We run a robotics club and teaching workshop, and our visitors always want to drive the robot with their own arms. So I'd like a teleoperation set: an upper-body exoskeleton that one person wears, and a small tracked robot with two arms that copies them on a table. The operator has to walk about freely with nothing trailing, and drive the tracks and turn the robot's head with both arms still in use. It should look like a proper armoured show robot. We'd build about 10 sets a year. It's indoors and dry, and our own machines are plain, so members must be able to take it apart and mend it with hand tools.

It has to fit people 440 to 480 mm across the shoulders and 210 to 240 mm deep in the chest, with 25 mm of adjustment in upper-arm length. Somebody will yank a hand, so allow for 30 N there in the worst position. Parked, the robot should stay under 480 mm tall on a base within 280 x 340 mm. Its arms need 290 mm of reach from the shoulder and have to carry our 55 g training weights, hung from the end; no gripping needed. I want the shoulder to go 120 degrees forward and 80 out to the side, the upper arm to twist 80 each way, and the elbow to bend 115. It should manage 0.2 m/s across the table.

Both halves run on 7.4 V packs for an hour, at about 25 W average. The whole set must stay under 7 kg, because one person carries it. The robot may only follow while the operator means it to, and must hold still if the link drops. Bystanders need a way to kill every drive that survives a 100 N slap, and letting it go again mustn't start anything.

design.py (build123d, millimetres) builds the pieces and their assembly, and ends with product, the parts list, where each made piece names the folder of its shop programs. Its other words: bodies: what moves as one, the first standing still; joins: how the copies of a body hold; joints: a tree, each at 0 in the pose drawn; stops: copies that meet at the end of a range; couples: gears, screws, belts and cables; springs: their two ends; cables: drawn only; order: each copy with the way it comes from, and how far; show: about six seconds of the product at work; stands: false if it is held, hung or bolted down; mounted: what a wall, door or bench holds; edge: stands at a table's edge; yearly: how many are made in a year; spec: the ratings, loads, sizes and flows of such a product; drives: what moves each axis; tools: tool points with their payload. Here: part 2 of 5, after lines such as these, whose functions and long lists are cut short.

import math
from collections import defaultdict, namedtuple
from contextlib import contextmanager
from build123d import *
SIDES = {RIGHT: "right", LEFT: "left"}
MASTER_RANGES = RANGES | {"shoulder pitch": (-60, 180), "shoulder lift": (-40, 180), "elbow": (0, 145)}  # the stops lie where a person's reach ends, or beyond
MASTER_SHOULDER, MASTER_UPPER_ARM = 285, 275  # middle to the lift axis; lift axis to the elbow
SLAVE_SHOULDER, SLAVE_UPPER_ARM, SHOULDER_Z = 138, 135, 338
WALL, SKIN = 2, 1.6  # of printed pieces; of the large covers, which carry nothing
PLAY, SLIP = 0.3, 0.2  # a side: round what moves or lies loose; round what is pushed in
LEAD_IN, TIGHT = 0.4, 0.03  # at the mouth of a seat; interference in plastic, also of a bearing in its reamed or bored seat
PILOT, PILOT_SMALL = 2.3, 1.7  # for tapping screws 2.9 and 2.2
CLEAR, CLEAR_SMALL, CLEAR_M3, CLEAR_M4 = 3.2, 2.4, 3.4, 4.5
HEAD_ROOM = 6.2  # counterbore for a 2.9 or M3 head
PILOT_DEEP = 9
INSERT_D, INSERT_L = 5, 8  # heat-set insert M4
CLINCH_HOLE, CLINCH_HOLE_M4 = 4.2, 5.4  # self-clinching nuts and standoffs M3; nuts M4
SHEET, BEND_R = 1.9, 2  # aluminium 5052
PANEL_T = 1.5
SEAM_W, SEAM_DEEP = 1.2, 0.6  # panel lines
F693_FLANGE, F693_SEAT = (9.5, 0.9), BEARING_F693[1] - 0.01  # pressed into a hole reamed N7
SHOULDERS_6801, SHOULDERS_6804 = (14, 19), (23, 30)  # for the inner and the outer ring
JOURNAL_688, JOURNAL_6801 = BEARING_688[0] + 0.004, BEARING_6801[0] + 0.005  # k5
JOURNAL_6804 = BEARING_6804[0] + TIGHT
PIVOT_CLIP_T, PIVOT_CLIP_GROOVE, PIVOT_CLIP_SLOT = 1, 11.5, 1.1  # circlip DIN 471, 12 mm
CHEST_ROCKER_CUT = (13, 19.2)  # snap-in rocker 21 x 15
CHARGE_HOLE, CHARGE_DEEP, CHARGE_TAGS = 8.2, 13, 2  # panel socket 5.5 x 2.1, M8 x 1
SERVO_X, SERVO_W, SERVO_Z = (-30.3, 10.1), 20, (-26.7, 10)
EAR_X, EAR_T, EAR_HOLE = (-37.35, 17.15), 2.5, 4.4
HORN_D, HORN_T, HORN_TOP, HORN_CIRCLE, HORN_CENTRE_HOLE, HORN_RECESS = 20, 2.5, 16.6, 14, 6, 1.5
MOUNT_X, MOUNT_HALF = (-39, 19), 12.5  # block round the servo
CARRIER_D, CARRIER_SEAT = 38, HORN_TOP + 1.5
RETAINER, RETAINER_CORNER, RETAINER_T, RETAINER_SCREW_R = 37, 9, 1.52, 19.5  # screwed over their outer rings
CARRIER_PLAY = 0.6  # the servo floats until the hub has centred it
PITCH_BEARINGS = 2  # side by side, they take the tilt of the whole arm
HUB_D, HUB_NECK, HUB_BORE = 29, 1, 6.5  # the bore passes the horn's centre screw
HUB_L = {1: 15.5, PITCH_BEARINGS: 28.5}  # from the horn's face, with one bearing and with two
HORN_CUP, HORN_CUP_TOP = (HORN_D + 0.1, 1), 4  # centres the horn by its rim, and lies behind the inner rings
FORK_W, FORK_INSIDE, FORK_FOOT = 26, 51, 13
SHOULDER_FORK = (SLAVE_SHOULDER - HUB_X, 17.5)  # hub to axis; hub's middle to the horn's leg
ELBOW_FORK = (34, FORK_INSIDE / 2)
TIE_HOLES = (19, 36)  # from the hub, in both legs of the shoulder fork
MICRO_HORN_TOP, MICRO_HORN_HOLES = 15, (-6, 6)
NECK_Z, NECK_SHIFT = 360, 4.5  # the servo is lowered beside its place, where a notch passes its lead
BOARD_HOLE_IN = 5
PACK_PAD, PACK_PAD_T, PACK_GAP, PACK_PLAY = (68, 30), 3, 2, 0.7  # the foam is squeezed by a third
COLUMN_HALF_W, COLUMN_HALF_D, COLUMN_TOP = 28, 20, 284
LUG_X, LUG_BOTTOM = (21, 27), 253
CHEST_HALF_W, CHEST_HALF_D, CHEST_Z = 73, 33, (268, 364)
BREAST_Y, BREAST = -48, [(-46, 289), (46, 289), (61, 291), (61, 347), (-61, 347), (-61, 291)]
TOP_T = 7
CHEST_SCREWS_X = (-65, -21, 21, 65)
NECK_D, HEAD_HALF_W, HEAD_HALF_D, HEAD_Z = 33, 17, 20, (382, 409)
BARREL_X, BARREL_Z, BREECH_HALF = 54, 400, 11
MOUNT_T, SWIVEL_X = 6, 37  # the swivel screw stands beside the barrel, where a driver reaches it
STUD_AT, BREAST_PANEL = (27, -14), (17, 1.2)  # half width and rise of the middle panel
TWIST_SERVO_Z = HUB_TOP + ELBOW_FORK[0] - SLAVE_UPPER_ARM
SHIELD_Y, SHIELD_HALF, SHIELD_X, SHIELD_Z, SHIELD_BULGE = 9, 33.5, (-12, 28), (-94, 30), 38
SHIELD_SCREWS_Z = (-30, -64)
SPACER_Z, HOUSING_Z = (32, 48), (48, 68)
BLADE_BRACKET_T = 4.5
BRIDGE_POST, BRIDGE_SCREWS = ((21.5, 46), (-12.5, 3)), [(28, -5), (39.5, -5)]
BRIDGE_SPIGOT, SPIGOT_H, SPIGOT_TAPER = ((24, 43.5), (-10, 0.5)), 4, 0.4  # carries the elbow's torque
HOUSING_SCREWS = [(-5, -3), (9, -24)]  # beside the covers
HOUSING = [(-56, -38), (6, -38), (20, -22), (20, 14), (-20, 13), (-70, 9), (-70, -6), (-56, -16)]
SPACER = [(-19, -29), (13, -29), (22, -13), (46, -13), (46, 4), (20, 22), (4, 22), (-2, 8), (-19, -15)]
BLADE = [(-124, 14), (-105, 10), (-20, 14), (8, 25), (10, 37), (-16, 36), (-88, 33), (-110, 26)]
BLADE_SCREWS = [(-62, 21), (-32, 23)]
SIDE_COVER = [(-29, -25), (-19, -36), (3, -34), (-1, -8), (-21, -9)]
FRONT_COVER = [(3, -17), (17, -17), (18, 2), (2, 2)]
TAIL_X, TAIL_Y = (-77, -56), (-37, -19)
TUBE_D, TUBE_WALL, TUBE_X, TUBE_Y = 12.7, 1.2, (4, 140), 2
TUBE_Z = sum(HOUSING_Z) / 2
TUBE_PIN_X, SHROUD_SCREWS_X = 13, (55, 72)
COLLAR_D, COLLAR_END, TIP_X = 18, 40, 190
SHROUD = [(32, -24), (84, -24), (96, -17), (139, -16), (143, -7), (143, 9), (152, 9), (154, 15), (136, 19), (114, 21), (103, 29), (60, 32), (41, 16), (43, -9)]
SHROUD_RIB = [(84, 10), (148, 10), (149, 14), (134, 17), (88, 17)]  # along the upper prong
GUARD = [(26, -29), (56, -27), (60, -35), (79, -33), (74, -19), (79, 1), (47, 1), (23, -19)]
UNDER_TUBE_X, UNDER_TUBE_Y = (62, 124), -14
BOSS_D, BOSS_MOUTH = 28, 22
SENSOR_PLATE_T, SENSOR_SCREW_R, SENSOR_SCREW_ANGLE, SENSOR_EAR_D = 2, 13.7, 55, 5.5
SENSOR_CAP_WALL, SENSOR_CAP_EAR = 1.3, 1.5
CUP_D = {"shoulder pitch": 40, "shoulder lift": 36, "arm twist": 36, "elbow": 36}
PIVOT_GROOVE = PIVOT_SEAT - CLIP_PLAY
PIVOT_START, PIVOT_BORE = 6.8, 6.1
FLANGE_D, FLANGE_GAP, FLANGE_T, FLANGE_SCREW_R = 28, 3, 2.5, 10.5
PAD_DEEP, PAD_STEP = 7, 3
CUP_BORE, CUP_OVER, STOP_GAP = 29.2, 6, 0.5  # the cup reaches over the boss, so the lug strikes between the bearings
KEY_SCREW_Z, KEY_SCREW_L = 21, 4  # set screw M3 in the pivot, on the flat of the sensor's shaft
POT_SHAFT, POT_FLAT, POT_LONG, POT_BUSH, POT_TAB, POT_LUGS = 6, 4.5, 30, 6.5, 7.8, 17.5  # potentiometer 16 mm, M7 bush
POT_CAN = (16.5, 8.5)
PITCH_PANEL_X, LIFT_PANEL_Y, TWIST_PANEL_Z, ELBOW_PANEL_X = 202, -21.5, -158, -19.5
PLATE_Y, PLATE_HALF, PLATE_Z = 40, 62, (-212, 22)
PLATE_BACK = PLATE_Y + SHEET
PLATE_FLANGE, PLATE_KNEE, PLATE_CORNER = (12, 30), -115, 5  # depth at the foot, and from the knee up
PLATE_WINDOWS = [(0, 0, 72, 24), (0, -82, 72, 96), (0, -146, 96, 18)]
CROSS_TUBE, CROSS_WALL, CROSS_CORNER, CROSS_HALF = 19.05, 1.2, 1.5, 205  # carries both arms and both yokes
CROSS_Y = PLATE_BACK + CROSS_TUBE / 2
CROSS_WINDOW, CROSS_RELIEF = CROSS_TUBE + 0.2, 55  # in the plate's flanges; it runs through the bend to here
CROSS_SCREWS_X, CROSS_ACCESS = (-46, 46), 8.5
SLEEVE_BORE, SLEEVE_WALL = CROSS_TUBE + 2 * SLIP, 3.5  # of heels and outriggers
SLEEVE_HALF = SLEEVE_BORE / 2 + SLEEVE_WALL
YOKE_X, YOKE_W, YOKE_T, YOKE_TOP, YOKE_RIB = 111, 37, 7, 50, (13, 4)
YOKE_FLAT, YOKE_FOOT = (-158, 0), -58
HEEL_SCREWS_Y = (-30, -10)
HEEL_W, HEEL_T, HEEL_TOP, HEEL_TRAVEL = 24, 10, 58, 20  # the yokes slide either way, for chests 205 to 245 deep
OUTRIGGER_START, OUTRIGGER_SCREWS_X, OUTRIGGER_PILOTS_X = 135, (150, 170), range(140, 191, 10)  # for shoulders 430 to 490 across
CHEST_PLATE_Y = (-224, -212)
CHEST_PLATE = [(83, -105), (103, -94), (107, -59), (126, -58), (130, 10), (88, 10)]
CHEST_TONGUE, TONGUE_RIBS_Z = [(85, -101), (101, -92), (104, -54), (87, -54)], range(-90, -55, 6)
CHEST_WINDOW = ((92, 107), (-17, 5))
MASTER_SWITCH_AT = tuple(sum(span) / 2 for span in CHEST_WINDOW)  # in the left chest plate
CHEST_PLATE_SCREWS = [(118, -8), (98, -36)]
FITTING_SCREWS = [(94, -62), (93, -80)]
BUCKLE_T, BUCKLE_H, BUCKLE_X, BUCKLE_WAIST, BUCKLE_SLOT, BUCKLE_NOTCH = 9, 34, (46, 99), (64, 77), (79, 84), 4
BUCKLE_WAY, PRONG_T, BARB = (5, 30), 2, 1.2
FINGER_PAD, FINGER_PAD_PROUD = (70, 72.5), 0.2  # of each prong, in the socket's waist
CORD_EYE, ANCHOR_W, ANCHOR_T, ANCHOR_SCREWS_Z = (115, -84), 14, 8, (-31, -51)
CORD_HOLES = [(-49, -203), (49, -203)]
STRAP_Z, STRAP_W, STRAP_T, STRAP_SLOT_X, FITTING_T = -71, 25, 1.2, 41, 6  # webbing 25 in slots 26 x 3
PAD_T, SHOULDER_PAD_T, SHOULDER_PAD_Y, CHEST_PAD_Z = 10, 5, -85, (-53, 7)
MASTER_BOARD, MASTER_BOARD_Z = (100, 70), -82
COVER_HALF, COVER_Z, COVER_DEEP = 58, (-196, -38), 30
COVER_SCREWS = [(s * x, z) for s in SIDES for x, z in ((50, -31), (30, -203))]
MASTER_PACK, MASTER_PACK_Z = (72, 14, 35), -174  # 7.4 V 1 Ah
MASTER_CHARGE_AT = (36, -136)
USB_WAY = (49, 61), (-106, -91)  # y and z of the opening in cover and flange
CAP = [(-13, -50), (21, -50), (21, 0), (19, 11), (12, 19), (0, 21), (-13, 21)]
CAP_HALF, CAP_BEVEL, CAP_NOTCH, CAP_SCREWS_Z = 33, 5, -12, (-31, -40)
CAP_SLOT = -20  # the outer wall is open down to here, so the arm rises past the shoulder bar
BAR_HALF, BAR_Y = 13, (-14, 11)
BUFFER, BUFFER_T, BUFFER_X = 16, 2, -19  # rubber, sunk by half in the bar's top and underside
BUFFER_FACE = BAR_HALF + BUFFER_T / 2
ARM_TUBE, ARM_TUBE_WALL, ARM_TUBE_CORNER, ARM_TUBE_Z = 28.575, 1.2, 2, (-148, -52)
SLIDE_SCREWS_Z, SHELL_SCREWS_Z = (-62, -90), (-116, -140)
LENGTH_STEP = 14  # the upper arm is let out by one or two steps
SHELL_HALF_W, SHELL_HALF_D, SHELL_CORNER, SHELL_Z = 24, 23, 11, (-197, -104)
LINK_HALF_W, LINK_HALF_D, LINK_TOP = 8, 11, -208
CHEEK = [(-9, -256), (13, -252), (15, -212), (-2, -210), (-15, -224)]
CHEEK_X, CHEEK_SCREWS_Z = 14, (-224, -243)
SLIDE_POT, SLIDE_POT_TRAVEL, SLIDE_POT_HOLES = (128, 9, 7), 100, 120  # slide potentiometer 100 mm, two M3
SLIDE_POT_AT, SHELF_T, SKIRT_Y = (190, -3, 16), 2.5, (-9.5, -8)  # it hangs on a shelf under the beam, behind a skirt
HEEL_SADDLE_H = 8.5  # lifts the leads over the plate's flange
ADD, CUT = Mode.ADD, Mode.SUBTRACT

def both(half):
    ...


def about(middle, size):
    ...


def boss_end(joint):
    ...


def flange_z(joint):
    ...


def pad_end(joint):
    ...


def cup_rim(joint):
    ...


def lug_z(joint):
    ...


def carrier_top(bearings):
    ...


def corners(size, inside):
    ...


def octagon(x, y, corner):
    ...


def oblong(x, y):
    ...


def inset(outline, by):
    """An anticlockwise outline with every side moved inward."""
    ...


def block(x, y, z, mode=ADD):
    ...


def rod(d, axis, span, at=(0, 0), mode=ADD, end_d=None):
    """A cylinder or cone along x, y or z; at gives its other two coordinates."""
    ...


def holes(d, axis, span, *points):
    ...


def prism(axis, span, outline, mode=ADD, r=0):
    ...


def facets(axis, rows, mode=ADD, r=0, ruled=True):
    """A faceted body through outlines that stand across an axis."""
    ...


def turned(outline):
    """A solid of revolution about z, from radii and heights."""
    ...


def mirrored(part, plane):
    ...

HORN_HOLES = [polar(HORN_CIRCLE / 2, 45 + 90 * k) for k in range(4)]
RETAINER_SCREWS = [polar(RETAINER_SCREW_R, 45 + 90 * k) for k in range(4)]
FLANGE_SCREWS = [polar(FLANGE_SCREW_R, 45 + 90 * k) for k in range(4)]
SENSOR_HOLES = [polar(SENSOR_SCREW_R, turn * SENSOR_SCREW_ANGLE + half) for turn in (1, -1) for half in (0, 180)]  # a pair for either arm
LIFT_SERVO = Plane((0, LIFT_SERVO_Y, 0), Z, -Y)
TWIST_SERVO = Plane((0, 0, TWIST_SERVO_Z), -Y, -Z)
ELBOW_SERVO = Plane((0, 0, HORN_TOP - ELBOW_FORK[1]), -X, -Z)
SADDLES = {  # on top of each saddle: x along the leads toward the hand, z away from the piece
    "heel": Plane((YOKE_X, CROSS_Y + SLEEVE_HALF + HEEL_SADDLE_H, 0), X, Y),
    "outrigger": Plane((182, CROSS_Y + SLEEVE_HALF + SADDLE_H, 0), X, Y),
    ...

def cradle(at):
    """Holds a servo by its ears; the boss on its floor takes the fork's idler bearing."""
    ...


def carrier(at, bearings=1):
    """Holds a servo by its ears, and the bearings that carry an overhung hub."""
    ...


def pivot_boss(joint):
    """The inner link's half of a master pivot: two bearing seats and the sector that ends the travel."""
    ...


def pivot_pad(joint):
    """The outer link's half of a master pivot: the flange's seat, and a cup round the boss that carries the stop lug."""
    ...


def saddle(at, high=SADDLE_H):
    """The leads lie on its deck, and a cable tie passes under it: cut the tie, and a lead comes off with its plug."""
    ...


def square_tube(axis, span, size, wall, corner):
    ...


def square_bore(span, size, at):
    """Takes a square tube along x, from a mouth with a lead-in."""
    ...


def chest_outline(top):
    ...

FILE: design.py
def chest_cover(breast):
    root = chest_outline(CHEST_Z[1] - TOP_T - 1)
    with BuildPart() as cover:
        prism("y", (-CHEST_HALF_D, -0.2), chest_outline(CHEST_Z[1]))
        if breast:
            facets("y", [(-CHEST_HALF_D, root), (BREAST_Y, BREAST)])
            side = [(-CHEST_HALF_D, root[0][1]), (BREAST_Y, BREAST[0][1]), (BREAST_Y, BREAST[3][1]), (-CHEST_HALF_D, root[3][1])]
            prism("x", both(BREAST_PANEL[0]), [side[0], *[(y - BREAST_PANEL[1], z) for y, z in side], side[-1]])
            facets("y", [(WALL - CHEST_HALF_D, inset(root, 2.6)), (-CHEST_HALF_D, inset(root, 2.6)), (BREAST_Y + WALL, [(x * 0.98, z + math.copysign(0.5, 320 - z)) for x, z in BREAST])], CUT)
        prism("y", (WALL - CHEST_HALF_D, 0), inset(chest_outline(CHEST_Z[1] + 2 * WALL), WALL), CUT)
        block(both(LUG_X[1] + 3), (-COLUMN_HALF_D - 0.4, 0), (CHEST_Z[0], CHEST_Z[0] + WALL), CUT)
        holes(HUB_D + 2, "x", both(CHEST_HALF_W), (0, SHOULDER_Z))
        holes(CLEAR, "y", (-CHEST_HALF_D, 0), *[(x, CHEST_Z[1] - TOP_T / 2) for x in CHEST_SCREWS_X])
        if not breast:
            for z in range(300, 341, 8):  # vents
                block(both(30), (-CHEST_HALF_D, 0), about(z, 3), CUT)
    return cover.part


def make_chest_shell():
    return chest_cover(breast=True)


def make_chest_back():
    return chest_cover(breast=False)


VISOR = [(-HEAD_HALF_D - 4, HEAD_Z[0]), (HEAD_HALF_D - 2, HEAD_Z[0]), (HEAD_HALF_D - 2, HEAD_Z[1]), (-HEAD_HALF_D + 1, HEAD_Z[1]), (-HEAD_HALF_D - 2, HEAD_Z[1] - 3)]
VISOR_SCREW = (0, 11)


def make_head():
    horn, inner = NECK_Z + MICRO_HORN_TOP, inset(VISOR, WALL)
    with BuildPart() as head:
        rod(NECK_D - 6, "z", (CHEST_Z[1] + 4, horn))
        rod(NECK_D, "z", (horn - 2, HEAD_Z[0]))
        prism("x", both(HEAD_HALF_W + 1), [(inner[0][0], HEAD_Z[0]), (HEAD_HALF_D, HEAD_Z[0]), (HEAD_HALF_D, HEAD_Z[1] - WALL), inner[3], inner[4], inner[0]])
        block(both(HEAD_HALF_W - 1), (3 - HEAD_HALF_D, HEAD_HALF_D - WALL), (HEAD_Z[0] + WALL, HEAD_Z[1]), CUT)
        block(both(4), (VISOR_SCREW[1] - 4, HEAD_HALF_D), (HEAD_Z[0], HEAD_Z[1] - WALL))
        holes(NECK_D - 9, "z", (CHEST_Z[1], horn))
        holes(18, "z", (horn + 4, HEAD_Z[0] + WALL), (0, -2))
        holes(CLEAR_SMALL, "z", (horn, horn + 4), *[(x, 0) for x in MICRO_HORN_HOLES])
        holes(PILOT, "z", (HEAD_Z[1], HEAD_Z[1] - 11), VISOR_SCREW)
    return head.part


def make_visor():
    inner = inset(VISOR, WALL)
    with BuildPart() as visor:
        prism("x", both(HEAD_HALF_W), [VISOR[0], (inner[0][0], HEAD_Z[0]), inner[0], inner[4], inner[3], (VISOR[2][0], HEAD_Z[1] - WALL), *VISOR[2:]])
        holes(CLEAR, "z", (HEAD_Z[1] - WALL, HEAD_Z[1]), VISOR_SCREW)
    return visor.part


def make_barrel_mount():
    rise, outer = BARREL_Z - CHEST_Z[1], BREECH_HALF + MOUNT_T
    with BuildPart() as mount:
        prism("z", (0, 3), octagon((-BREECH_HALF, outer), both(11), 3))
        prism("z", (0, 3), octagon((SWIVEL_X - BARREL_X - 5, 0), both(7), 3))
        prism("x", (BREECH_HALF, outer), [(-8, 0), (8, 0), (11, 6), (11, 14), (6, 22), (8, rise), (4, rise + 7), (-4, rise + 7), (-8, rise), (-6, 22), (-11, 14), (-11, 6)])
        prism("y", both(7), [(outer, 0), (outer + 5, 2), (outer + 5, 11), (outer, 17)])
        prism("y", both(5), [(4, 3), (BREECH_HALF, 3), (BREECH_HALF, 18), (4, 14)])
        holes(CLEAR, "z", (0, 3), (SWIVEL_X - BARREL_X, 0))
        holes(CLEAR, "x", (BREECH_HALF, outer), (0, rise))
    return mount.part


def make_barrel():
    with BuildPart() as barrel:
        prism("y", (-14, 38), octagon(both(BREECH_HALF), both(BREECH_HALF), 3))
        for d, span in ((14, (-14, -62)), (19, (-30, -40)), (19, (-62, -72))):
            rod(d, "y", span)
        rod(19, "y", (-72, -74), end_d=16)
        holes(9, "y", (-74, -8))
        block(both(BREECH_HALF - WALL - 1), (8, 38), both(BREECH_HALF - WALL - 1), CUT)
        block(both(5), (17, 29), (0, BREECH_HALF), CUT)  # takes the sight
        holes(PILOT, "x", both(BREECH_HALF))
    return barrel.part


def make_sight():
    with BuildPart() as sight:
        prism("x", both(BREECH_HALF - 0.5), [(12, BREECH_HALF), (34, BREECH_HALF), (34, BREECH_HALF + 12), (14, BREECH_HALF + 12)], r=0.8)
        block(both(5 - SLIP), (17 + SLIP, 29 - SLIP), (BREECH_HALF - 3, BREECH_HALF))
    return sight.part


# ================================================================ slave: arms
def hub_steps(bearings):
    """From the horn's face: the shoulder that stops on the inner ring, the flange, and the outer face."""
    step = carrier_top(bearings) - HORN_TOP
    return step, step + HUB_NECK, HUB_L[bearings]


def turned_hub(bearings):
    journal, neck, bore, start, (step, flange, length) = JOURNAL_6804 / 2, SHOULDERS_6804[0] / 2, HUB_BORE / 2, HORN_CUP_TOP, hub_steps(bearings)
    with BuildPart() as hub:
        turned([(bore, start), (journal - LEAD_IN, start), (journal, start + LEAD_IN), (journal, step), (neck, step), (neck, flange), (HUB_D / 2, flange),
                (HUB_D / 2, length - LEAD_IN), (HUB_D / 2 - LEAD_IN, length), (bore, length)])
        holes(CLEAR, "z", (start, length), *HORN_HOLES)
    return hub.part


def make_horn_cup():
    """The hub's four screws draw it against the inner rings, so the arm's pull ends in the bearings and not on the spline."""
    journal, outside, bore, step, rim, deep = JOURNAL_6804 / 2, SHOULDERS_6804[0] / 2, HUB_BORE / 2, CARRIER_SEAT - HORN_TOP, HORN_CUP[0] / 2, HORN_CUP[1]
    with BuildPart() as cup:
        turned([(bore, 0), (rim, 0), (rim, PLAY - deep), (rim + PLAY, -deep), (outside, -deep), (outside, step), (journal, step), (journal, HORN_CUP_TOP - LEAD_IN),
                (journal - LEAD_IN, HORN_CUP_TOP), (bore, HORN_CUP_TOP)])
        holes(CLEAR, "z", (0, HORN_CUP_TOP), *HORN_HOLES)
    return cup.part


def make_bearing_retainer():
    with BuildPart() as retainer:
        prism("z", (0, RETAINER_T), oblong(both(RETAINER / 2), both(RETAINER / 2)), r=RETAINER_CORNER)
        holes(SHOULDERS_6804[1], "z", (0, RETAINER_T))
        holes(CLEAR_SMALL, "z", (0, RETAINER_T), *RETAINER_SCREWS)
    return retainer.part


def make_hub():
    return turned_hub(1)


def make_shoulder_hub():
    return turned_hub(PITCH_BEARINGS)


def fork(reach, horn_leg, ties=(), legs=(1, -1), floor=0):
    """A bracket on a hub: the leg at +x is bolted to a servo's horn, the one at -x holds the idler bearing."""
    middle, tall = horn_leg - FORK_INSIDE / 2, reach + FORK_W
    with BuildPart() as bracket:
        with BuildSketch(Plane.XZ):
            with Locations((middle, floor + tall)):
                RectangleRounded(FORK_INSIDE + 2 * SHEET, 2 * tall, BEND_R + SHEET)
                RectangleRounded(FORK_INSIDE, 2 * (tall - SHEET), BEND_R, mode=CUT)
        extrude(amount=FORK_W / 2, both=True)
        with BuildSketch(Plane.YZ):
            SlotCenterToCenter(2 * reach, FORK_W, rotation=90)
        extrude(amount=FORK_INSIDE, both=True, mode=Mode.INTERSECT)
        holes(CLEAR_M3, "z", (floor, floor + SHEET), *HORN_HOLES)
        holes(HORN_CENTRE_HOLE, "z", (floor, floor + SHEET))
        holes(CLEAR_M3, "x", (middle, FORK_INSIDE), *[(y, reach + z) for y, z in HORN_HOLES])
        holes(HORN_CENTRE_HOLE, "x", (middle, FORK_INSIDE), (0, reach))
        holes(F693_SEAT, "x", (middle, -FORK_INSIDE), (0, reach))
        for z in ties:
            holes(CLEAR_M3, "x", both(FORK_INSIDE), (0, z))
        for side in {1, -1} - set(legs):
            block((side * FORK_FOOT, side * FORK_INSIDE), both(FORK_W), (0, 2 * tall), CUT)
    return bracket.part


def make_shoulder_horn_bracket():
    return fork(*SHOULDER_FORK, TIE_HOLES, legs=(1,))  # a U this deep is two angles on the brake


def make_shoulder_idler_bracket():
    return fork(*SHOULDER_FORK, TIE_HOLES, legs=(-1,), floor=SHEET)


def make_elbow_fork():
    return fork(*ELBOW_FORK)


def make_upper_arm_frame_left():
    foot = TWIST_SERVO_Z - 15
    with BuildPart() as frame:
        prism("x", (SERVO_W / 2 + CARRIER_PLAY, MOUNT_HALF + 1), [(-14, foot), (32, foot), (32, -40), (30, -10), (0, -10), (-8, -44), (-14, -60)])
        for y in (2, 24):
            prism("y", about(y, 3), [(MOUNT_HALF, foot), (24, foot + 10), (24, -22), (MOUNT_HALF, -4)])
        for z in SHIELD_SCREWS_Z:
            rod(8, "x", (MOUNT_HALF, SHIELD_BULGE - WALL), (SHIELD_Y, z))
            block((MOUNT_HALF, 24), (2, 24), about(z, 3))
        cradle(LIFT_SERVO)
        carrier(TWIST_SERVO)
        with Locations(TWIST_SERVO):  # the twist servo slides in from the inboard side
            block((SERVO_X[0] - CARRIER_PLAY, SERVO_X[1] + CARRIER_PLAY), (0, CARRIER_D), (EAR_T, 12.2), CUT)
            block(both(HORN_D / 2 + 0.5), (0, CARRIER_D), (EAR_T, CARRIER_SEAT), CUT)
        holes(PILOT, "x", (SHIELD_BULGE, SHIELD_BULGE - WALL - PILOT_DEEP), *[(SHIELD_Y, z) for z in SHIELD_SCREWS_Z])
    return frame.part


def make_upper_arm_frame_right():
    return mirrored(make_upper_arm_frame_left(), Plane.YZ)


def make_shield():
    (inner, outer), (low, high), corner = SHIELD_X, SHIELD_Z, 10
    plan = [(inner, -SHIELD_HALF), (outer - corner, -SHIELD_HALF), (outer, corner - SHIELD_HALF), (outer, SHIELD_HALF - corner), (outer - corner, SHIELD_HALF), (inner, SHIELD_HALF)]
    root, crown = oblong(both(SHIELD_HALF - corner), (low, -9)), oblong(both(17), (-76, -20))
    with BuildPart() as shield:
        prism("z", SHIELD_Z, plan)
        facets("x", [(outer, root), (SHIELD_BULGE, crown)])
        prism("z", (low, high - WALL), [(inner if x < 0 else x, y) for x, y in inset(plan, WALL)], CUT)
        block((inner, 15), both(SHIELD_HALF - WALL), (high - WALL, high), CUT)  # the fork passes as the arm lifts
        facets("x", [(outer - WALL, inset(root, 3)), (outer, inset(root, 3)), (SHIELD_BULGE - WALL, inset(crown, 0.5))], CUT)
        holes(CLEAR, "x", (outer, SHIELD_BULGE), *[(0, z) for z in SHIELD_SCREWS_Z])
    return shield.part


def bridge_spigot(mode):
    root = oblong(*BRIDGE_SPIGOT)
    facets("z", [(SPACER_Z[0], root), (SPACER_Z[0] + SPIGOT_H, inset(root, SPIGOT_TAPER))], mode)


def make_elbow_cradle_right():
    with BuildPart() as holder:
        block(*BRIDGE_POST, (0, SPACER_Z[0]))
        bridge_spigot(ADD)
        cradle(ELBOW_SERVO)
        holes(PILOT, "z", (SPACER_Z[0] + SPIGOT_H, SPACER_Z[0] + SPIGOT_H - 11.5), *BRIDGE_SCREWS)
    return holder.part


def make_elbow_cradle_left():
    return mirrored(make_elbow_cradle_right(), Plane.XY)


def make_forearm_spacer_right():
    with BuildPart() as spacer:
        prism("z", SPACER_Z, SPACER, r=2)
        prism("z", SPACER_Z, [(1, -5), (20, -5), (21, 5), (33, 5), (18, 17), (7, 17)], CUT, r=1.5)
        prism("z", SPACER_Z, [(-16, -26), (3, -26), (5, -18), (14, -18), (19, -9), (-9, -9), (-16, -16)], CUT, r=1.5)
        bridge_spigot(CUT)
        holes(CLEAR, "z", SPACER_Z, *BRIDGE_SCREWS)
        holes(HEAD_ROOM, "z", (SPACER_Z[0] + SPIGOT_H + 3, SPACER_Z[1]), *BRIDGE_SCREWS)
        holes(PILOT, "z", SPACER_Z, *HOUSING_SCREWS)
    return spacer.part


def make_forearm_spacer_left():
    return mirrored(make_forearm_spacer_right(), Plane.XY)


def make_forearm_housing_right():
    (near, far), front = HOUSING_Z, HOUSING[2][0]
    with BuildPart() as housing:
        facets("z", [(near, HOUSING), (far - 2, HOUSING), (far, inset(HOUSING, 2))])
        prism("z", (near + WALL, far - WALL), inset(HOUSING, WALL), CUT)
        prism("z", (near, near + BLADE_BRACKET_T), [(-69, 8), (-22, 12), (-26, 28), (-67, 27)])  # bracket of the blade
        block((TUBE_X[0] - WALL, front - 1), (TUBE_Y - 8.5, 12), (near + 1, far - 1))
        holes(TUBE_D + PLAY, "x", (TUBE_X[0], front), (TUBE_Y, TUBE_Z))
        holes(CLEAR_SMALL, "y", (TUBE_Y, 15), (TUBE_PIN_X, TUBE_Z))
        block(about(TUBE_PIN_X, 6), (13, 15), about(TUBE_Z, 6), CUT)
        block(about(TAIL_X[1], 3 * WALL), (TAIL_Y[0] + 3, TAIL_Y[1] - 3), about(TUBE_Z, 12), CUT)
        holes(CLEAR, "z", (near, near + BLADE_BRACKET_T), *HOUSING_SCREWS, *BLADE_SCREWS)
        holes(HEAD_ROOM, "z", (near, near + BLADE_BRACKET_T - WALL), *BLADE_SCREWS)  # sunk, to pass the shield
        holes(HEAD_ROOM + 0.8, "z", (far - WALL, far), *HOUSING_SCREWS)
    return housing.part


def make_forearm_housing_left():
    return mirrored(make_forearm_housing_right(), Plane.XY)


def make_blade_right():
    near, far = HOUSING_Z[0] + BLADE_BRACKET_T, HOUSING_Z[1]
    crown = [(-114, 17), (-103, 16), (-21, 21), (3, 28), (4, 32), (-16, 30), (-87, 27), (-107, 22)]
    with BuildPart() as blade:
        facets("z", [(near, BLADE), (far - 7, BLADE), (far, crown)])
        prism("z", (near + WALL, far - 7), inset(BLADE, WALL), CUT)
        for at in BLADE_SCREWS:
            rod(7, "z", (near, far - 6.5), at)
        holes(PILOT, "z", (near, near + PILOT_DEEP), *BLADE_SCREWS)
        holes(6, "z", (near, near + WALL), (-47, 22), (-96, 20), (-6, 28))  # powder outlets
    return blade.part


def make_blade_left():
    return mirrored(make_blade_right(), Plane.XY)


def panel(outline):
    with BuildPart() as flat:
        prism("z", (0, PANEL_T), outline, r=1)
    return flat.part


def make_side_cover():
    return panel(SIDE_COVER)


def make_front_cover():
    return panel(FRONT_COVER)


def make_tail_cap():
    with BuildPart() as cap:
        prism("x", TAIL_X, octagon(TAIL_Y, both(9), 2))
        block((TAIL_X[1], TAIL_X[1] + 4), (TAIL_Y[0] + 3 + SLIP, TAIL_Y[1] - 3 - SLIP), both(6 - SLIP))
        block((TAIL_X[0] + WALL, TAIL_X[1] + 4), (TAIL_Y[0] + 4.6, TAIL_Y[1] - 4.6), both(4.4), CUT)
        for s in SIDES:
            block(about(sum(TAIL_X) / 2, 3), TAIL_Y, (s * 8, s * 9), CUT)
            block(about(sum(TAIL_X) / 2, 13), about(sum(TAIL_Y) / 2, 8), (s * 7.5, s * 9), CUT)
    return cap.part


def make_forearm_tube():
    with BuildPart() as tube:
        rod(TUBE_D, "x", TUBE_X)
        holes(TUBE_D - 2 * TUBE_WALL, "x", TUBE_X)
        holes(PILOT_SMALL, "y", (0, TUBE_D), (TUBE_PIN_X, 0))
        holes(PILOT_SMALL, "z", both(TUBE_D), *[(x, 0) for x in SHROUD_SCREWS_X])
    return tube.part


def make_tube_collar():
    start = HOUSING[2][0]
    with BuildPart() as collar:
        rod(COLLAR_D, "x", (start, COLLAR_END - 4))
        rod(COLLAR_D, "x", (COLLAR_END - 4, COLLAR_END), end_d=15.5)
        holes(TUBE_D + PLAY, "x", (start, COLLAR_END))
    return collar.part


def make_tip():
    end = TUBE_X[1]
    with BuildPart() as tip:
        rod(TUBE_D - 2 * TUBE_WALL - 2 * SLIP, "x", (end - 12, end))
        rod(TUBE_D, "x", (end, end + 8), end_d=7)
        rod(7, "x", (end + 8, TIP_X - 4))
        rod(9, "x", (TIP_X - 24, TIP_X - 14))
        rod(7, "x", (TIP_X - 4, TIP_X), end_d=4)
    return tip.part


def shroud(outline, bevel):
    """Grey armour that lies behind the forearm tube and stands up on both sides of it."""
    back = TUBE_Z - TUBE_D / 2 - 3
    facets("z", [(back, outline), (TUBE_Z - bevel, outline), (TUBE_Z, inset(outline, bevel))])
    holes(TUBE_D + 0.1, "x", (0, TIP_X), (TUBE_Y, TUBE_Z))
    holes(COLLAR_D + 2 * PLAY, "x", (0, COLLAR_END + PLAY), (TUBE_Y, TUBE_Z))
    holes(CLEAR_SMALL, "z", (back, TUBE_Z), *[(x, TUBE_Y) for x in SHROUD_SCREWS_X])
    return back


def make_long_shroud():
    with BuildPart() as armour:
        back = shroud(SHROUD, 2)
        block((112, TIP_X), about(TUBE_Y, TUBE_D + 0.1), (back, TUBE_Z), CUT)  # two prongs
        prism("z", (back, TUBE_Z - WALL), [(50, 12), (104, 12), (108, 19), (101, 25), (62, 27)], CUT)
        prism("z", (back, TUBE_Z - WALL), [(41, -20), (82, -20), (93, -13), (93, -8), (48, -8)], CUT)
        block(about(63, SEAM_W), (-25, -6), (TUBE_Z - 1, TUBE_Z), CUT)
        facets("z", [(TUBE_Z - 1, SHROUD_RIB), (TUBE_Z + 1.5, inset(SHROUD_RIB, 1.5))])
    return armour.part


def make_short_guard():
    with BuildPart() as armour:
        prism("z", (TUBE_Z - TUBE_D / 2 - 3, TUBE_Z - 2), oblong((48, 78), (0, TUBE_Y + 5)))
        prism("z", (TUBE_Z - 3, TUBE_Z + 9), [(58, -26), (62, -33), (77, -31), (73, -19), (76, -5), (52, -5)])
        back = shroud(GUARD, 2)
        holes(TUBE_D + PLAY, "x", (UNDER_TUBE_X[0], TIP_X), (UNDER_TUBE_Y, TUBE_Z))
        prism("z", (back, TUBE_Z - WALL), [(30, -25), (53, -23), (49, -8), (44, -8), (28, -19)], CUT)
    return mirrored(armour.part, Plane.XY)


def make_under_tube():
    with BuildPart() as tube:
        rod(TUBE_D, "x", UNDER_TUBE_X)
        holes(TUBE_D - 2 * TUBE_WALL, "x", UNDER_TUBE_X)
    return tube.part


def make_muzzle():
    end = UNDER_TUBE_X[1]
    with BuildPart() as muzzle:
        rod(TUBE_D - 2 * TUBE_WALL - 2 * SLIP, "x", (end - 8, end))
        rod(TUBE_D + 1.3, "x", (end, end + 5))
        holes(7, "x", (end - 8, end + 5))
    return muzzle.part


# ================================================================ master: harness
MASTER_BOARD_HOLES = corners(MASTER_BOARD, BOARD_HOLE_IN)
MASTER_STANDOFFS = [(x, MASTER_BOARD_Z + z) for x, z in MASTER_BOARD_HOLES]


def back_plate_holes():
    return [(*at, CLINCH_HOLE) for at in MASTER_STANDOFFS + COVER_SCREWS] + [(x, 0, CLINCH_HOLE_M4) for x in CROSS_SCREWS_X] + [(*at, 6) for at in CORD_HOLES]


def make_back_plate():
    """A channel down the wearer's back, drawn lying on its flanges."""
    (foot, top), (shallow, deep) = PLATE_Z, PLATE_FLANGE
    with BuildPart() as plate:
        for grow, mode in ((SHEET, ADD), (0, CUT)):
            prism("y", PLATE_Z, oblong(both(PLATE_HALF - SHEET + grow), (-2 * deep, grow)), mode, r=BEND_R + grow)
        prism("x", both(PLATE_HALF), [(foot, SHEET), (foot, SHEET - shallow), (PLATE_KNEE, SHEET - deep), (top - PLATE_CORNER, SHEET - deep), (top, SHEET - deep + PLATE_CORNER), (top, SHEET)], Mode.INTERSECT)
        for s in SIDES:
            block((s * CROSS_RELIEF, s * PLATE_HALF), both(CROSS_WINDOW / 2), (-CROSS_WINDOW, SHEET), CUT)
        prism("x", both(PLATE_HALF), oblong(USB_WAY[1], [PLATE_BACK - y for y in USB_WAY[0][::-1]]), CUT, r=2)
        for x, z, wide, high in PLATE_WINDOWS:
            prism("z", (0, SHEET), oblong(about(x, wide), about(z, high)), CUT, r=8)
        for x, z, d in back_plate_holes():
            holes(d, "z", (0, SHEET), (x, z))
    return plate.part


def make_cross_tube():
    half = CROSS_TUBE / 2
    with BuildPart() as tube:
        square_tube("x", both(CROSS_HALF), CROSS_TUBE, CROSS_WALL, CROSS_CORNER)
        holes(CLEAR_M4, "y", (-half, 0), *[(x, 0) for x in CROSS_SCREWS_X])
        holes(CROSS_ACCESS, "y", (0, half), *[(x, 0) for x in CROSS_SCREWS_X])
        holes(PILOT, "y", (0, half), *[(s * x, 0) for s in SIDES for x in OUTRIGGER_PILOTS_X])
        holes(PILOT, "z", (-half, 0), *[(s * YOKE_X, 0) for s in SIDES])
    return tube.part


def make_back_pad():
    with BuildPart() as pad:
        prism("z", (0, PAD_T), oblong(both(57), COVER_Z), r=14)
    return pad.part


def make_battery_pad():
    with BuildPart() as pad:
        prism("z", (0, PACK_PAD_T), oblong(both(PACK_PAD[0] / 2), both(PACK_PAD[1] / 2)), r=3)
    return pad.part


def make_shoulder_pad():
    with BuildPart() as pad:
        prism("z", (0, SHOULDER_PAD_T), oblong(both(YOKE_W / 2 - 2), both(48)), r=8)
    return pad.part


def make_chest_pad():
    with BuildPart() as pad:
        prism("z", (0, PAD_T), oblong(both(YOKE_W / 2 - 1), CHEST_PAD_Z), r=8)
    return pad.part

def yoke_inside(deep=0):
    """The line of the yoke's face toward the wearer, or one that lies deeper in it."""
    face, under = CHEST_PLATE_Y[1] + YOKE_T, YOKE_TOP - YOKE_T
    return [(face - deep, 8), (face + 4 - deep, 33 + deep), (YOKE_FLAT[0] + 2, under + deep), (YOKE_FLAT[1], under + deep)]


def make_yoke_left():
    front, (knee, rear), rib = CHEST_PLATE_Y[1], YOKE_FLAT, YOKE_TOP + YOKE_RIB[1]
    chin, brow = (front - 9, CHEST_PLATE[-1][1] + 0.5), (front + 2, 41)
    outer = [(rear, YOKE_TOP), (knee, YOKE_TOP), brow, chin, (front, chin[1]), (front, YOKE_FOOT), (front + YOKE_T, YOKE_FOOT)]
    screws = CHEST_PLATE_SCREWS + [(CORD_EYE[0], z) for z in ANCHOR_SCREWS_Z]
    with BuildPart() as yoke:
        prism("x", about(YOKE_X, YOKE_W), outer + yoke_inside())
        prism("x", about(YOKE_X, YOKE_RIB[0]), [(rear, rib), (knee, rib), (front + 6, 47), (front + 3, 40), (knee, YOKE_TOP - 2), (rear, YOKE_TOP - 2)])
        for wide, span in ((17, (17.5, 34.5)), (16, (11.5, 14.5))):  # rim of the window, and the bar under it
            low, high = ((chin[0] + (brow[0] - chin[0]) * (z - chin[1]) / (brow[1] - chin[1]), z) for z in span)
            prism("x", about(YOKE_X, wide), [(y + out, z) for out, ends in ((-1.5, (low, high)), (1, (high, low))) for y, z in ends])
        block(about(YOKE_X, 12), (front - 12, front + 14), (20, 32), CUT)  # window
        block((YOKE_X - YOKE_W, CHEST_WINDOW[0][1]), (front, front + YOKE_T), CHEST_WINDOW[1], CUT)
        block((YOKE_X - YOKE_W, BUCKLE_X[1] + PLAY), (front, front + YOKE_T), (YOKE_FOOT, STRAP_Z + BUCKLE_H / 2 + PLAY), CUT)  # passes the buckle
        prism("x", about(MASTER_SWITCH_AT[0], 6.4), [(front + YOKE_T - 2.5, 0), *yoke_inside(2.5), (rear, 0)], CUT)  # groove for the switch's wires
        holes(INSERT_D, "z", (rib, rib - INSERT_L - 1), *[(YOKE_X, y) for y in HEEL_SCREWS_Y])
        holes(CLEAR, "y", (front, front + YOKE_T), *screws)
        holes(HEAD_ROOM, "y", (front + 3.5, front + YOKE_T), *screws)
    return yoke.part


def make_yoke_right():
    return mirrored(make_yoke_left(), Plane.YZ)


def make_yoke_heel():
    """Sits on the cross tube."""
    face, under, nose, knee = PLATE_Y - HEEL_T, YOKE_TOP + SLIP, HEEL_SCREWS_Y[0] - HEEL_TRAVEL - 8, YOKE_FLAT[1] + HEEL_TRAVEL + 1
    (front, rear), half = about(CROSS_Y, 2 * SLEEVE_HALF), SLEEVE_HALF
    with BuildPart() as heel:
        prism("x", both(HEEL_W / 2), [(rear, -half), (rear, half), (PLATE_Y, 44), (face - 2, HEEL_TOP), (nose, HEEL_TOP), (nose, under), (knee, under), (face, 38), (front, half), (front, -half)], r=1.5)
        prism("x", both(HEEL_W / 2), [(front + 3.5, half + 1), (rear - 6, half + 1), (PLATE_Y - 6, 42)], CUT, r=1.5)
        block(both(YOKE_RIB[0] / 2 + SLIP), (nose, knee), (under - 2, YOKE_TOP + YOKE_RIB[1]), CUT)
        with BuildSketch(Plane.XY.offset(under)):
            with Locations((0, sum(HEEL_SCREWS_Y) / 2)):
                SlotCenterToCenter(HEEL_SCREWS_Y[1] - HEEL_SCREWS_Y[0] + 2 * HEEL_TRAVEL, CLEAR_M4, rotation=90)
        extrude(amount=HEEL_TOP - under, mode=CUT)
        for s in SIDES:
            square_bore((s * HEEL_W / 2, 0), SLEEVE_BORE, (CROSS_Y, 0))
        holes(CLEAR, "z", (-half, 0), (0, CROSS_Y))
        saddle(Pos(-YOKE_X, 0) * SADDLES["heel"].location, HEEL_SADDLE_H)
    return heel.part


def chest_plate(switch):
    front, back = CHEST_PLATE_Y
    screws = CHEST_PLATE_SCREWS + FITTING_SCREWS
    with BuildPart() as plate:
        facets("y", [(back, CHEST_PLATE), (front + 4, CHEST_PLATE), (front, inset(CHEST_PLATE, 2.5))])
        facets("y", [(front + 1, CHEST_TONGUE), (front - 3, inset(CHEST_TONGUE, 1.5))])
        for z in TONGUE_RIBS_Z:
            block((CHEST_TONGUE[0][0], CHEST_TONGUE[2][0]), (front - 3, front - 2.4), about(z, 1), CUT)
        prism("y", (front + 2.5, back), inset(CHEST_PLATE, 2.5), CUT)
        block((CHEST_WINDOW[0][0] - WALL, CHEST_WINDOW[0][1] + WALL), (front + 1, back), (CHEST_WINDOW[1][0] - WALL, CHEST_WINDOW[1][1] + 3))
        for at in screws:
            rod(8, "y", (front + 1, back), at)
        block(about(CORD_EYE[0], ANCHOR_W + 2 * SLIP), (back - ANCHOR_T - SLIP, back), about(YOKE_FOOT, 10), CUT)  # way for the cord anchor
        block(CHEST_WINDOW[0], (front + WALL if switch else front, back), CHEST_WINDOW[1], CUT)
        block(about(MASTER_SWITCH_AT[0], CHEST_ROCKER_CUT[0]), CHEST_PLATE_Y, about(MASTER_SWITCH_AT[1], CHEST_ROCKER_CUT[1]), CUT)
        holes(PILOT, "y", (back, back - PILOT_DEEP), *screws)
    return plate.part


def make_chest_plate_left():
    return chest_plate(switch=True)


def make_chest_plate_right():
    return mirrored(chest_plate(switch=False), Plane.YZ)


def make_strap_fitting_left():
    """The socket of a side-release buckle."""
    span = (CHEST_PLATE_Y[1], CHEST_PLATE_Y[1] + BUCKLE_T)
    with BuildPart() as fitting:
        prism("y", span, oblong(BUCKLE_X, about(STRAP_Z, BUCKLE_H)), r=1.5)
        for s in SIDES:
            block(BUCKLE_WAIST, span, (STRAP_Z + s * 9, STRAP_Z + s * BUCKLE_H), CUT)
        block((BUCKLE_X[0], BUCKLE_SLOT[0]), about(sum(span) / 2, BUCKLE_WAY[0]), about(STRAP_Z, BUCKLE_WAY[1]), CUT)
        for window in (BUCKLE_SLOT, (BUCKLE_X[0], BUCKLE_X[0] + BUCKLE_NOTCH)):
            block(window, span, about(STRAP_Z, 16), CUT)
        holes(CLEAR, "y", span, *FITTING_SCREWS)
        holes(HEAD_ROOM, "y", (span[0] + 3, span[1]), *FITTING_SCREWS)
    return fitting.part


def make_strap_fitting_right():
    return mirrored(make_strap_fitting_left(), Plane.YZ)


def make_buckle_tongue():
    """The pads of its two prongs fill the socket's waist; a pinch of 1.6 on each frees the barbs, and the strap draws it out."""
    root, catch, tip = BUCKLE_X[0] - SLIP, BUCKLE_WAIST[0] + SLIP, BUCKLE_WAIST[1] - 0.7
    thick, wall, pad = both(BUCKLE_WAY[0] / 2 - SLIP), BUCKLE_WAY[1] / 2, BUCKLE_H / 2 + FINGER_PAD_PROUD
    edge = wall - SLIP
    prong = [(root, edge - PRONG_T), (tip, edge - PRONG_T), (tip, edge - 0.6), (FINGER_PAD[1], pad), (FINGER_PAD[0], pad), (catch, wall + BARB), (catch, edge), (root, edge)]
    with BuildPart() as tongue:
        prism("y", both(FITTING_T / 2), oblong((STRAP_SLOT_X - 6.5, root), both(BUCKLE_H / 2)), r=1.5)
        block(about(STRAP_SLOT_X, 3), both(FITTING_T / 2), both(STRAP_W / 2 + 0.5), CUT)
        for s in SIDES:
            prism("y", thick, [(x, s * z) for x, z in prong])
        prism("y", thick, [(root, -8), (tip, -4), (tip + 2, -2), (tip + 2, 2), (tip, 4), (root, 8)])  # guide
    return tongue.part


def make_cord_anchor():
    """Lies in the chest plate's hollow; the cord pulls it against the yoke's leg."""
    half, top = ANCHOR_W / 2, ANCHOR_SCREWS_Z[0] + 6 - CORD_EYE[1]
    edge = [(10, -2), (5, 15), (half, 22), (half, top)]
    with BuildPart() as anchor:
        prism("y", (-ANCHOR_T, 0), [(0, -12), *edge, *[(-x, z) for x, z in edge[::-1]]], r=1.5)
        holes(PILOT, "y", (-ANCHOR_T, 0), *[(0, z - CORD_EYE[1]) for z in ANCHOR_SCREWS_Z])
        holes(5, "y", (-ANCHOR_T, 0))  # the cord is knotted in front of it, at the length that suits the wearer
    return anchor.part


def make_outrigger():
    """A sleeve on the cross tube, with a leg forward to the pitch pivot."""
    near, far = PITCH_PANEL_X + SENSOR_PLATE_T, PITCH_PANEL_X + lug_z("shoulder pitch")[0] - STOP_GAP
    start, (front, rear) = OUTRIGGER_START, about(CROSS_Y, 2 * SLEEVE_HALF)
    with BuildPart() as arm:
        prism("z", both(SLEEVE_HALF), [(start, front), (near - 3, front), (near, front - 3), (near, 0), (far, 0), (far, rear - 5), (far - 5, rear), (start, rear)])
        square_bore((start, far - 7), SLEEVE_BORE, (CROSS_Y, 0))
        holes(CLEAR, "y", (CROSS_Y, rear), *[(x, 0) for x in OUTRIGGER_SCREWS_X])
        saddle(SADDLES["outrigger"])
        pivot_boss("shoulder pitch")
    return arm.part


def make_back_cover():
    outline, top = octagon(both(COVER_HALF), COVER_Z, 5), PLATE_BACK + COVER_DEEP
    pack_x, pack_z = both(MASTER_PACK[0] / 2 + PACK_PLAY), about(MASTER_PACK_Z, MASTER_PACK[2] + 2 * PACK_PLAY)
    with BuildPart() as cover:
        facets("y", [(PLATE_BACK, outline), (top - 3, outline), (top, inset(outline, 3))])
        for x, z in COVER_SCREWS:
            block(about(x, 12), (PLATE_BACK, PLATE_BACK + 3), (MASTER_BOARD_Z, z + math.copysign(5, z - MASTER_BOARD_Z)))
        facets("y", [(PLATE_BACK, inset(outline, SKIN)), (top - 3.7, inset(outline, SKIN)), (top - SKIN, inset(outline, 3.7))], CUT)
        block((pack_x[0] - WALL, pack_x[1] + WALL), (PLATE_BACK, top - 1), (COVER_Z[0] + 1, pack_z[1] + WALL))  # pocket of the battery
        block(pack_x, (PLATE_BACK, PLATE_BACK + PACK_GAP + MASTER_PACK[1]), pack_z, CUT)
        block((pack_x[0] + 3, pack_x[1] - 3), (PLATE_BACK, top - SKIN), (pack_z[0] + 3, pack_z[1] - 3), CUT)
        block(both(10), (PLATE_BACK, PLATE_BACK + 12), (pack_z[1], pack_z[1] + WALL), CUT)
        for s in SIDES:
            block((s * 14, s * 44), (PLATE_BACK, top - 5), (COVER_Z[1] - 4, COVER_Z[1]), CUT)  # ways for the leads
        holes(CHARGE_HOLE, "y", (top - SKIN, top), MASTER_CHARGE_AT)
        block((COVER_HALF - WALL, COVER_HALF), *USB_WAY, CUT)
        holes(CLEAR_M3, "y", (PLATE_BACK, PLATE_BACK + 3), *COVER_SCREWS)
    return cover.part


# ================================================================ master: arms
def turned_pivot(joint):
    journal, bore, shoulder, flange = JOURNAL_6801 / 2, PIVOT_BORE / 2, SHOULDERS_6801[0] / 2, FLANGE_D / 2
    start, seat, (under, end) = PIVOT_START, boss_end(joint), flange_z(joint)
    groove, floor = (PIVOT_GROOVE - PIVOT_CLIP_SLOT, PIVOT_GROOVE), PIVOT_CLIP_GROOVE / 2
    with BuildPart() as pivot:
        turned([(bore, start), (journal - PLAY, start), (journal, start + PLAY), (journal, groove[0]), (floor, groove[0]), (floor, groove[1]), (journal, groove[1]),
                (journal, seat), (shoulder, seat), (shoulder, under), (flange, under), (flange, end), (bore, end)])
        holes(CLEAR, "z", (under, end), *FLANGE_SCREWS)
        holes(3, "x", (0, journal), (0, KEY_SCREW_Z))  # M3
    return pivot.part


def make_shoulder_pivot():
    return turned_pivot("shoulder pitch")


def make_pivot():
    return turned_pivot("elbow")


def sensor_ears(span):
    with BuildSketch(Plane.XY.offset(span[0])) as ears:
        SlotCenterToCenter(2 * SENSOR_SCREW_R, SENSOR_EAR_D, rotation=SENSOR_SCREW_ANGLE)
    extrude(ears.sketch, amount=span[1] - span[0])


def make_sensor_plate():
    with BuildPart() as plate:
        rod(BOSS_D, "z", (0, SENSOR_PLATE_T))
        sensor_ears((0, SENSOR_PLATE_T))
        holes(7.3, "z", (0, SENSOR_PLATE_T))
        block(both(1.5), about(POT_TAB, 1.6), (0, SENSOR_PLATE_T), CUT)
        holes(CLEAR_SMALL, "z", (0, SENSOR_PLATE_T), *SENSOR_HOLES[:2])
    return plate.part


def make_sensor_cap():
    """Covers can and lugs where a sensor faces the wearer."""
    wall, room, deep, tail, half = SENSOR_CAP_WALL, POT_CAN[0] + 1.1, POT_CAN[1] + 0.5, POT_LUGS + 3, 7.4
    with BuildPart() as cap:
        rod(room + 2 * wall, "z", (-deep - wall, 0))
        block((-tail - wall, 0), both(half + wall), (-deep - wall, 0))
        fillet(cap.edges().group_by(Axis.Z)[0], wall)
        sensor_ears((-SENSOR_CAP_EAR, 0))
        holes(room, "z", (-deep, 0))
        block((-tail, 0), both(half), (-deep, 0), CUT)
        block((-tail - wall, -tail), both(1.3), (-4.8, 0), CUT)  # way for the lead
        holes(CLEAR_SMALL, "z", (-SENSOR_CAP_EAR, 0), *SENSOR_HOLES[:2])
    return cap.part


def make_shoulder_bar_left():
    root = PITCH_PANEL_X + pad_end("shoulder pitch") - PAD_STEP - MASTER_SHOULDER
    with BuildPart() as bar:
        prism("x", (root, 0), octagon(BAR_Y, both(BAR_HALF), 3))
        for s in SIDES:
            block(about(BUFFER_X, BUFFER + 2 * PLAY), about(sum(BAR_Y) / 2, BUFFER + 2 * PLAY), (s * (BUFFER_FACE - BUFFER_T), s * BAR_HALF), CUT)
        pivot_pad("shoulder pitch")
        pivot_boss("shoulder lift")
        saddle(SADDLES["bar"])
    return bar.part


def make_lift_buffer():
    with BuildPart() as buffer:
        prism("z", (0, BUFFER_T), oblong(both(BUFFER / 2), both(BUFFER / 2)), r=1)
    return buffer.part


def make_shoulder_bar_right():
    return mirrored(make_shoulder_bar_left(), Plane.YZ)


def make_shoulder_link_left():
    """At either end of the lift a broad face lands on a buffer: the inboard slope under the bar, the outboard heel on top of it."""
    neck, tongue = (LIFT_PANEL_Y + cup_rim("shoulder lift"), LIFT_PANEL_Y + pad_end("shoulder lift")), ARM_TUBE / 2 - ARM_TUBE_WALL - SLIP
    pilots = range(SLIDE_SCREWS_Z[0], SLIDE_SCREWS_Z[1] - 3 * LENGTH_STEP, -LENGTH_STEP)
    top, end = -CUP_D["shoulder lift"] / 2 - 1, pilots[-1] - 6
    inward, heel = math.radians(MASTER_RANGES["shoulder lift"][0]), CAP[1][0]
    slope = [(x, -(BUFFER_FACE + x * math.sin(inward)) / math.cos(inward)) for x in (-12, 0)]
    with BuildPart() as link:
        block(both(12), neck, (top, 0))
        prism("x", both(12), [(-tongue, top), (-tongue, ARM_TUBE_Z[1] + 4), (tongue, ARM_TUBE_Z[1] + 4), (neck[1], -30), (neck[1], top)])
        prism("y", (-tongue, neck[0]), [(-12, top), *slope], CUT)
        prism("y", (-tongue, tongue), [slope[1], (0, -26), (12, -26), (heel, -17), (heel, -BUFFER_FACE), (11, -BUFFER_FACE)])
        prism("z", (end, ARM_TUBE_Z[1] + 4), octagon(both(tongue), both(tongue), 1.5))
        block(both(tongue - 2.5), (-4, tongue - 2.5), (end, -44), CUT)
        for s in SIDES:
            block((s * 4, s * (tongue - 2.5)), (2.5 - tongue, -4), (end, SLIDE_SCREWS_Z[0]), CUT)
            block(both(2), (s * tongue, s * (tongue - 3.5)), (end, SHELL_SCREWS_Z[0] + 3), CUT)  # passes the tips of the shell's screws
        block((-12, 2), both(tongue - 3), (-44, slope[0][1] - 6), CUT)
        pivot_pad("shoulder lift")
        holes(PILOT, "y", (-tongue, -4), *[(0, z) for z in pilots])
        holes(PILOT, "x", (12, 2), *[(0, z) for z in CAP_SCREWS_Z])
    return link.part


def make_shoulder_link_right():
    return mirrored(make_shoulder_link_left(), Plane.YZ)


def make_shoulder_housing():
    outer = CAP[1][0]
    bevelled = [(x if k in (0, 6) else p, z if k < 2 else q) for k, ((x, z), (p, q)) in enumerate(zip(CAP, inset(CAP, CAP_BEVEL)))]
    room, room_bevelled = ([(x - 1 if k in (0, 6) else p, z - 1 if k < 2 else q) for k, ((x, z), (p, q)) in enumerate(zip(CAP, inset(CAP, by)))] for by in (WALL, CAP_BEVEL + 0.8))
    knee, inner = CAP_HALF - CAP_BEVEL, CAP_HALF - WALL
    with BuildPart() as housing:
        facets("y", [(-CAP_HALF, bevelled), (-knee, CAP), (knee, CAP), (CAP_HALF, bevelled)])
        facets("y", [(-inner, room_bevelled), (0.8 - knee, room), (knee - 0.8, room), (inner, room_bevelled)], CUT)
        block((-14, 0), both(CAP_HALF), (CAP_NOTCH, 22), CUT)  # notch for the shoulder bar
        block((-1, outer), both(knee - 1), (CAP_SLOT, 22), CUT)
        for s in SIDES:  # creases
            block((0, outer), (s * (CAP_HALF - 0.6), s * CAP_HALF), (CAP_NOTCH, CAP_NOTCH + 1), CUT)
            block((CAP[0][0], -7), (s * (CAP_HALF - 0.6), s * CAP_HALF), (CAP[0][1], CAP_NOTCH), CUT)
        prism("x", (outer, outer + 4), [(-8, -80), (8, -80), (14, -66), (14, -44), (-14, -44), (-14, -66)])  # fin
        for z in CAP_SCREWS_Z:
            rod(8.6, "x", (12, outer - 1), (0, z))
        holes(CLEAR, "x", (12, outer), *[(0, z) for z in CAP_SCREWS_Z])
        holes(HEAD_ROOM, "x", (15, outer), *[(0, z) for z in CAP_SCREWS_Z])
    return housing.part


def make_arm_tube():
    half = ARM_TUBE / 2
    with BuildPart() as tube:
        square_tube("z", ARM_TUBE_Z, ARM_TUBE, ARM_TUBE_WALL, ARM_TUBE_CORNER)
        holes(CLEAR, "y", (-half, 0), *[(0, z) for z in SLIDE_SCREWS_Z])
        holes(PILOT, "y", both(half), *[(0, z) for z in SHELL_SCREWS_Z])
    return tube.part


def make_upper_arm_shell():
    (low, high), socket = SHELL_Z, ARM_TUBE / 2 + 0.15
    plan = octagon(both(SHELL_HALF_W), both(SHELL_HALF_D), SHELL_CORNER)
    neck = octagon(both(SHELL_HALF_W - 4), both(SHELL_HALF_D - 3), SHELL_CORNER - 4)
    web, step = TWIST_PANEL_Z - 11, oblong(both(SHELL_HALF_W - SHELL_CORNER), (low, -158))
    with BuildPart() as shell:
        facets("z", [(low, plan), (high - 10, plan), (high, neck)])
        facets("z", [(low, inset(plan, WALL)), (high - 10, inset(plan, WALL)), (high, inset(neck, WALL))], CUT)
        for s in SIDES:
            block(both(10), (s * socket, s * (SHELL_HALF_D - 1)), (ARM_TUBE_Z[0] - 4, high - 7))
            prism("y", (s * (SHELL_HALF_D - 4), s * (SHELL_HALF_D + 1)), [(-3, -150), (3, -150), (8, -144), (8, high), (-8, high), (-8, -144)], CUT)
            block(both(10), (s * socket, s * (SHELL_HALF_D - 4)), (high - 8, high))
            facets("y", [(s * (SHELL_HALF_D - 1), step), (s * (SHELL_HALF_D + 1.5), inset(step, 2))])
            block((s * (BOSS_D / 2 - 1), s * (SHELL_HALF_W - 1)), both(1.2), (web, TWIST_PANEL_Z - SENSOR_PLATE_T - 1))  # ribs of the boss
            block(both(1.2), (s * (BOSS_D / 2 - 1), s * (SHELL_HALF_D - 1)), (web, TWIST_PANEL_Z - SENSOR_PLATE_T - 1))
            for y in (-9.5, 9.5):
                block((s * socket, s * (SHELL_HALF_W - 1)), about(y, WALL), (ARM_TUBE_Z[0], high - 10))
        prism("z", (web - 4, web), inset(plan, 1))
        pivot_boss("arm twist")
        prism("x", (SHELL_HALF_W + 2, SHELL_HALF_W + 5), [(-7, -192), (7, -192), (12, -180), (12, -130), (8, -122), (-8, -122), (-12, -130), (-12, -180)])  # fin
        block((SHELL_HALF_W - 1, SHELL_HALF_W + 3), both(5), (-172, -132))
        holes(CLEAR, "y", both(SHELL_HALF_D), *[(0, z) for z in SHELL_SCREWS_Z])
        saddle(SADDLES["shell"])
        block((-SHELL_HALF_W, WALL - SHELL_HALF_W), both(7), about(TWIST_PANEL_Z + 3.5, 8), CUT)  # way for the sensor's lead
        holes(CLEAR, "x", (BOSS_D / 2, SHELL_HALF_W + 5), (0, TWIST_PANEL_Z - KEY_SCREW_Z))  # for the set screw's key
    return shell.part


def make_twist_link():
    axis, cup = -MASTER_UPPER_ARM, ELBOW_PANEL_X + cup_rim("elbow") - STOP_GAP
    clear, inner = axis + CUP_D["elbow"] / 2 + 1, ELBOW_PANEL_X + SENSOR_PLATE_T + 2
    side = [(-LINK_HALF_W, LINK_TOP), (-LINK_HALF_W, -240), (inner, clear - 4), (inner, axis), (cup, axis), (cup, clear), (LINK_HALF_W, clear), (LINK_HALF_W, LINK_TOP)]
    with BuildPart() as link:
        rod(22, "z", (TWIST_PANEL_Z - pad_end("arm twist"), LINK_TOP))
        prism("y", both(LINK_HALF_D), side)
        saddle(SADDLES["link"])
        pivot_pad("arm twist")
        pivot_boss("elbow")
        holes(PILOT, "x", (LINK_HALF_W, -2), *[(0, z) for z in CHEEK_SCREWS_Z])
    return link.part


def make_elbow_cheek_left():
    with BuildPart() as cheek:
        facets("x", [(LINK_HALF_W, CHEEK), (CHEEK_X - 3, CHEEK), (CHEEK_X, inset(CHEEK, 3))])
        prism("y", (-LINK_HALF_D - 3, -LINK_HALF_D - 0.2), [(-7, -228), (LINK_HALF_W + 2, -223), (LINK_HALF_W + 2, -254)])
        block((LINK_HALF_W, LINK_HALF_W + 2), (-LINK_HALF_D - 1, -8), (-254, -224))
        holes(CLEAR, "x", (LINK_HALF_W, CHEEK_X), *[(0, z) for z in CHEEK_SCREWS_Z])
        holes(HEAD_ROOM, "x", (LINK_HALF_W + 3, CHEEK_X), *[(0, z) for z in CHEEK_SCREWS_Z])
    return cheek.part


def make_elbow_cheek_right():
    return mirrored(make_elbow_cheek_left(), Plane.YZ)


SLIDE_POT_SCREWS = [(x, SLIDE_POT_AT[1]) for x in about(SLIDE_POT_AT[0], SLIDE_POT_HOLES)]
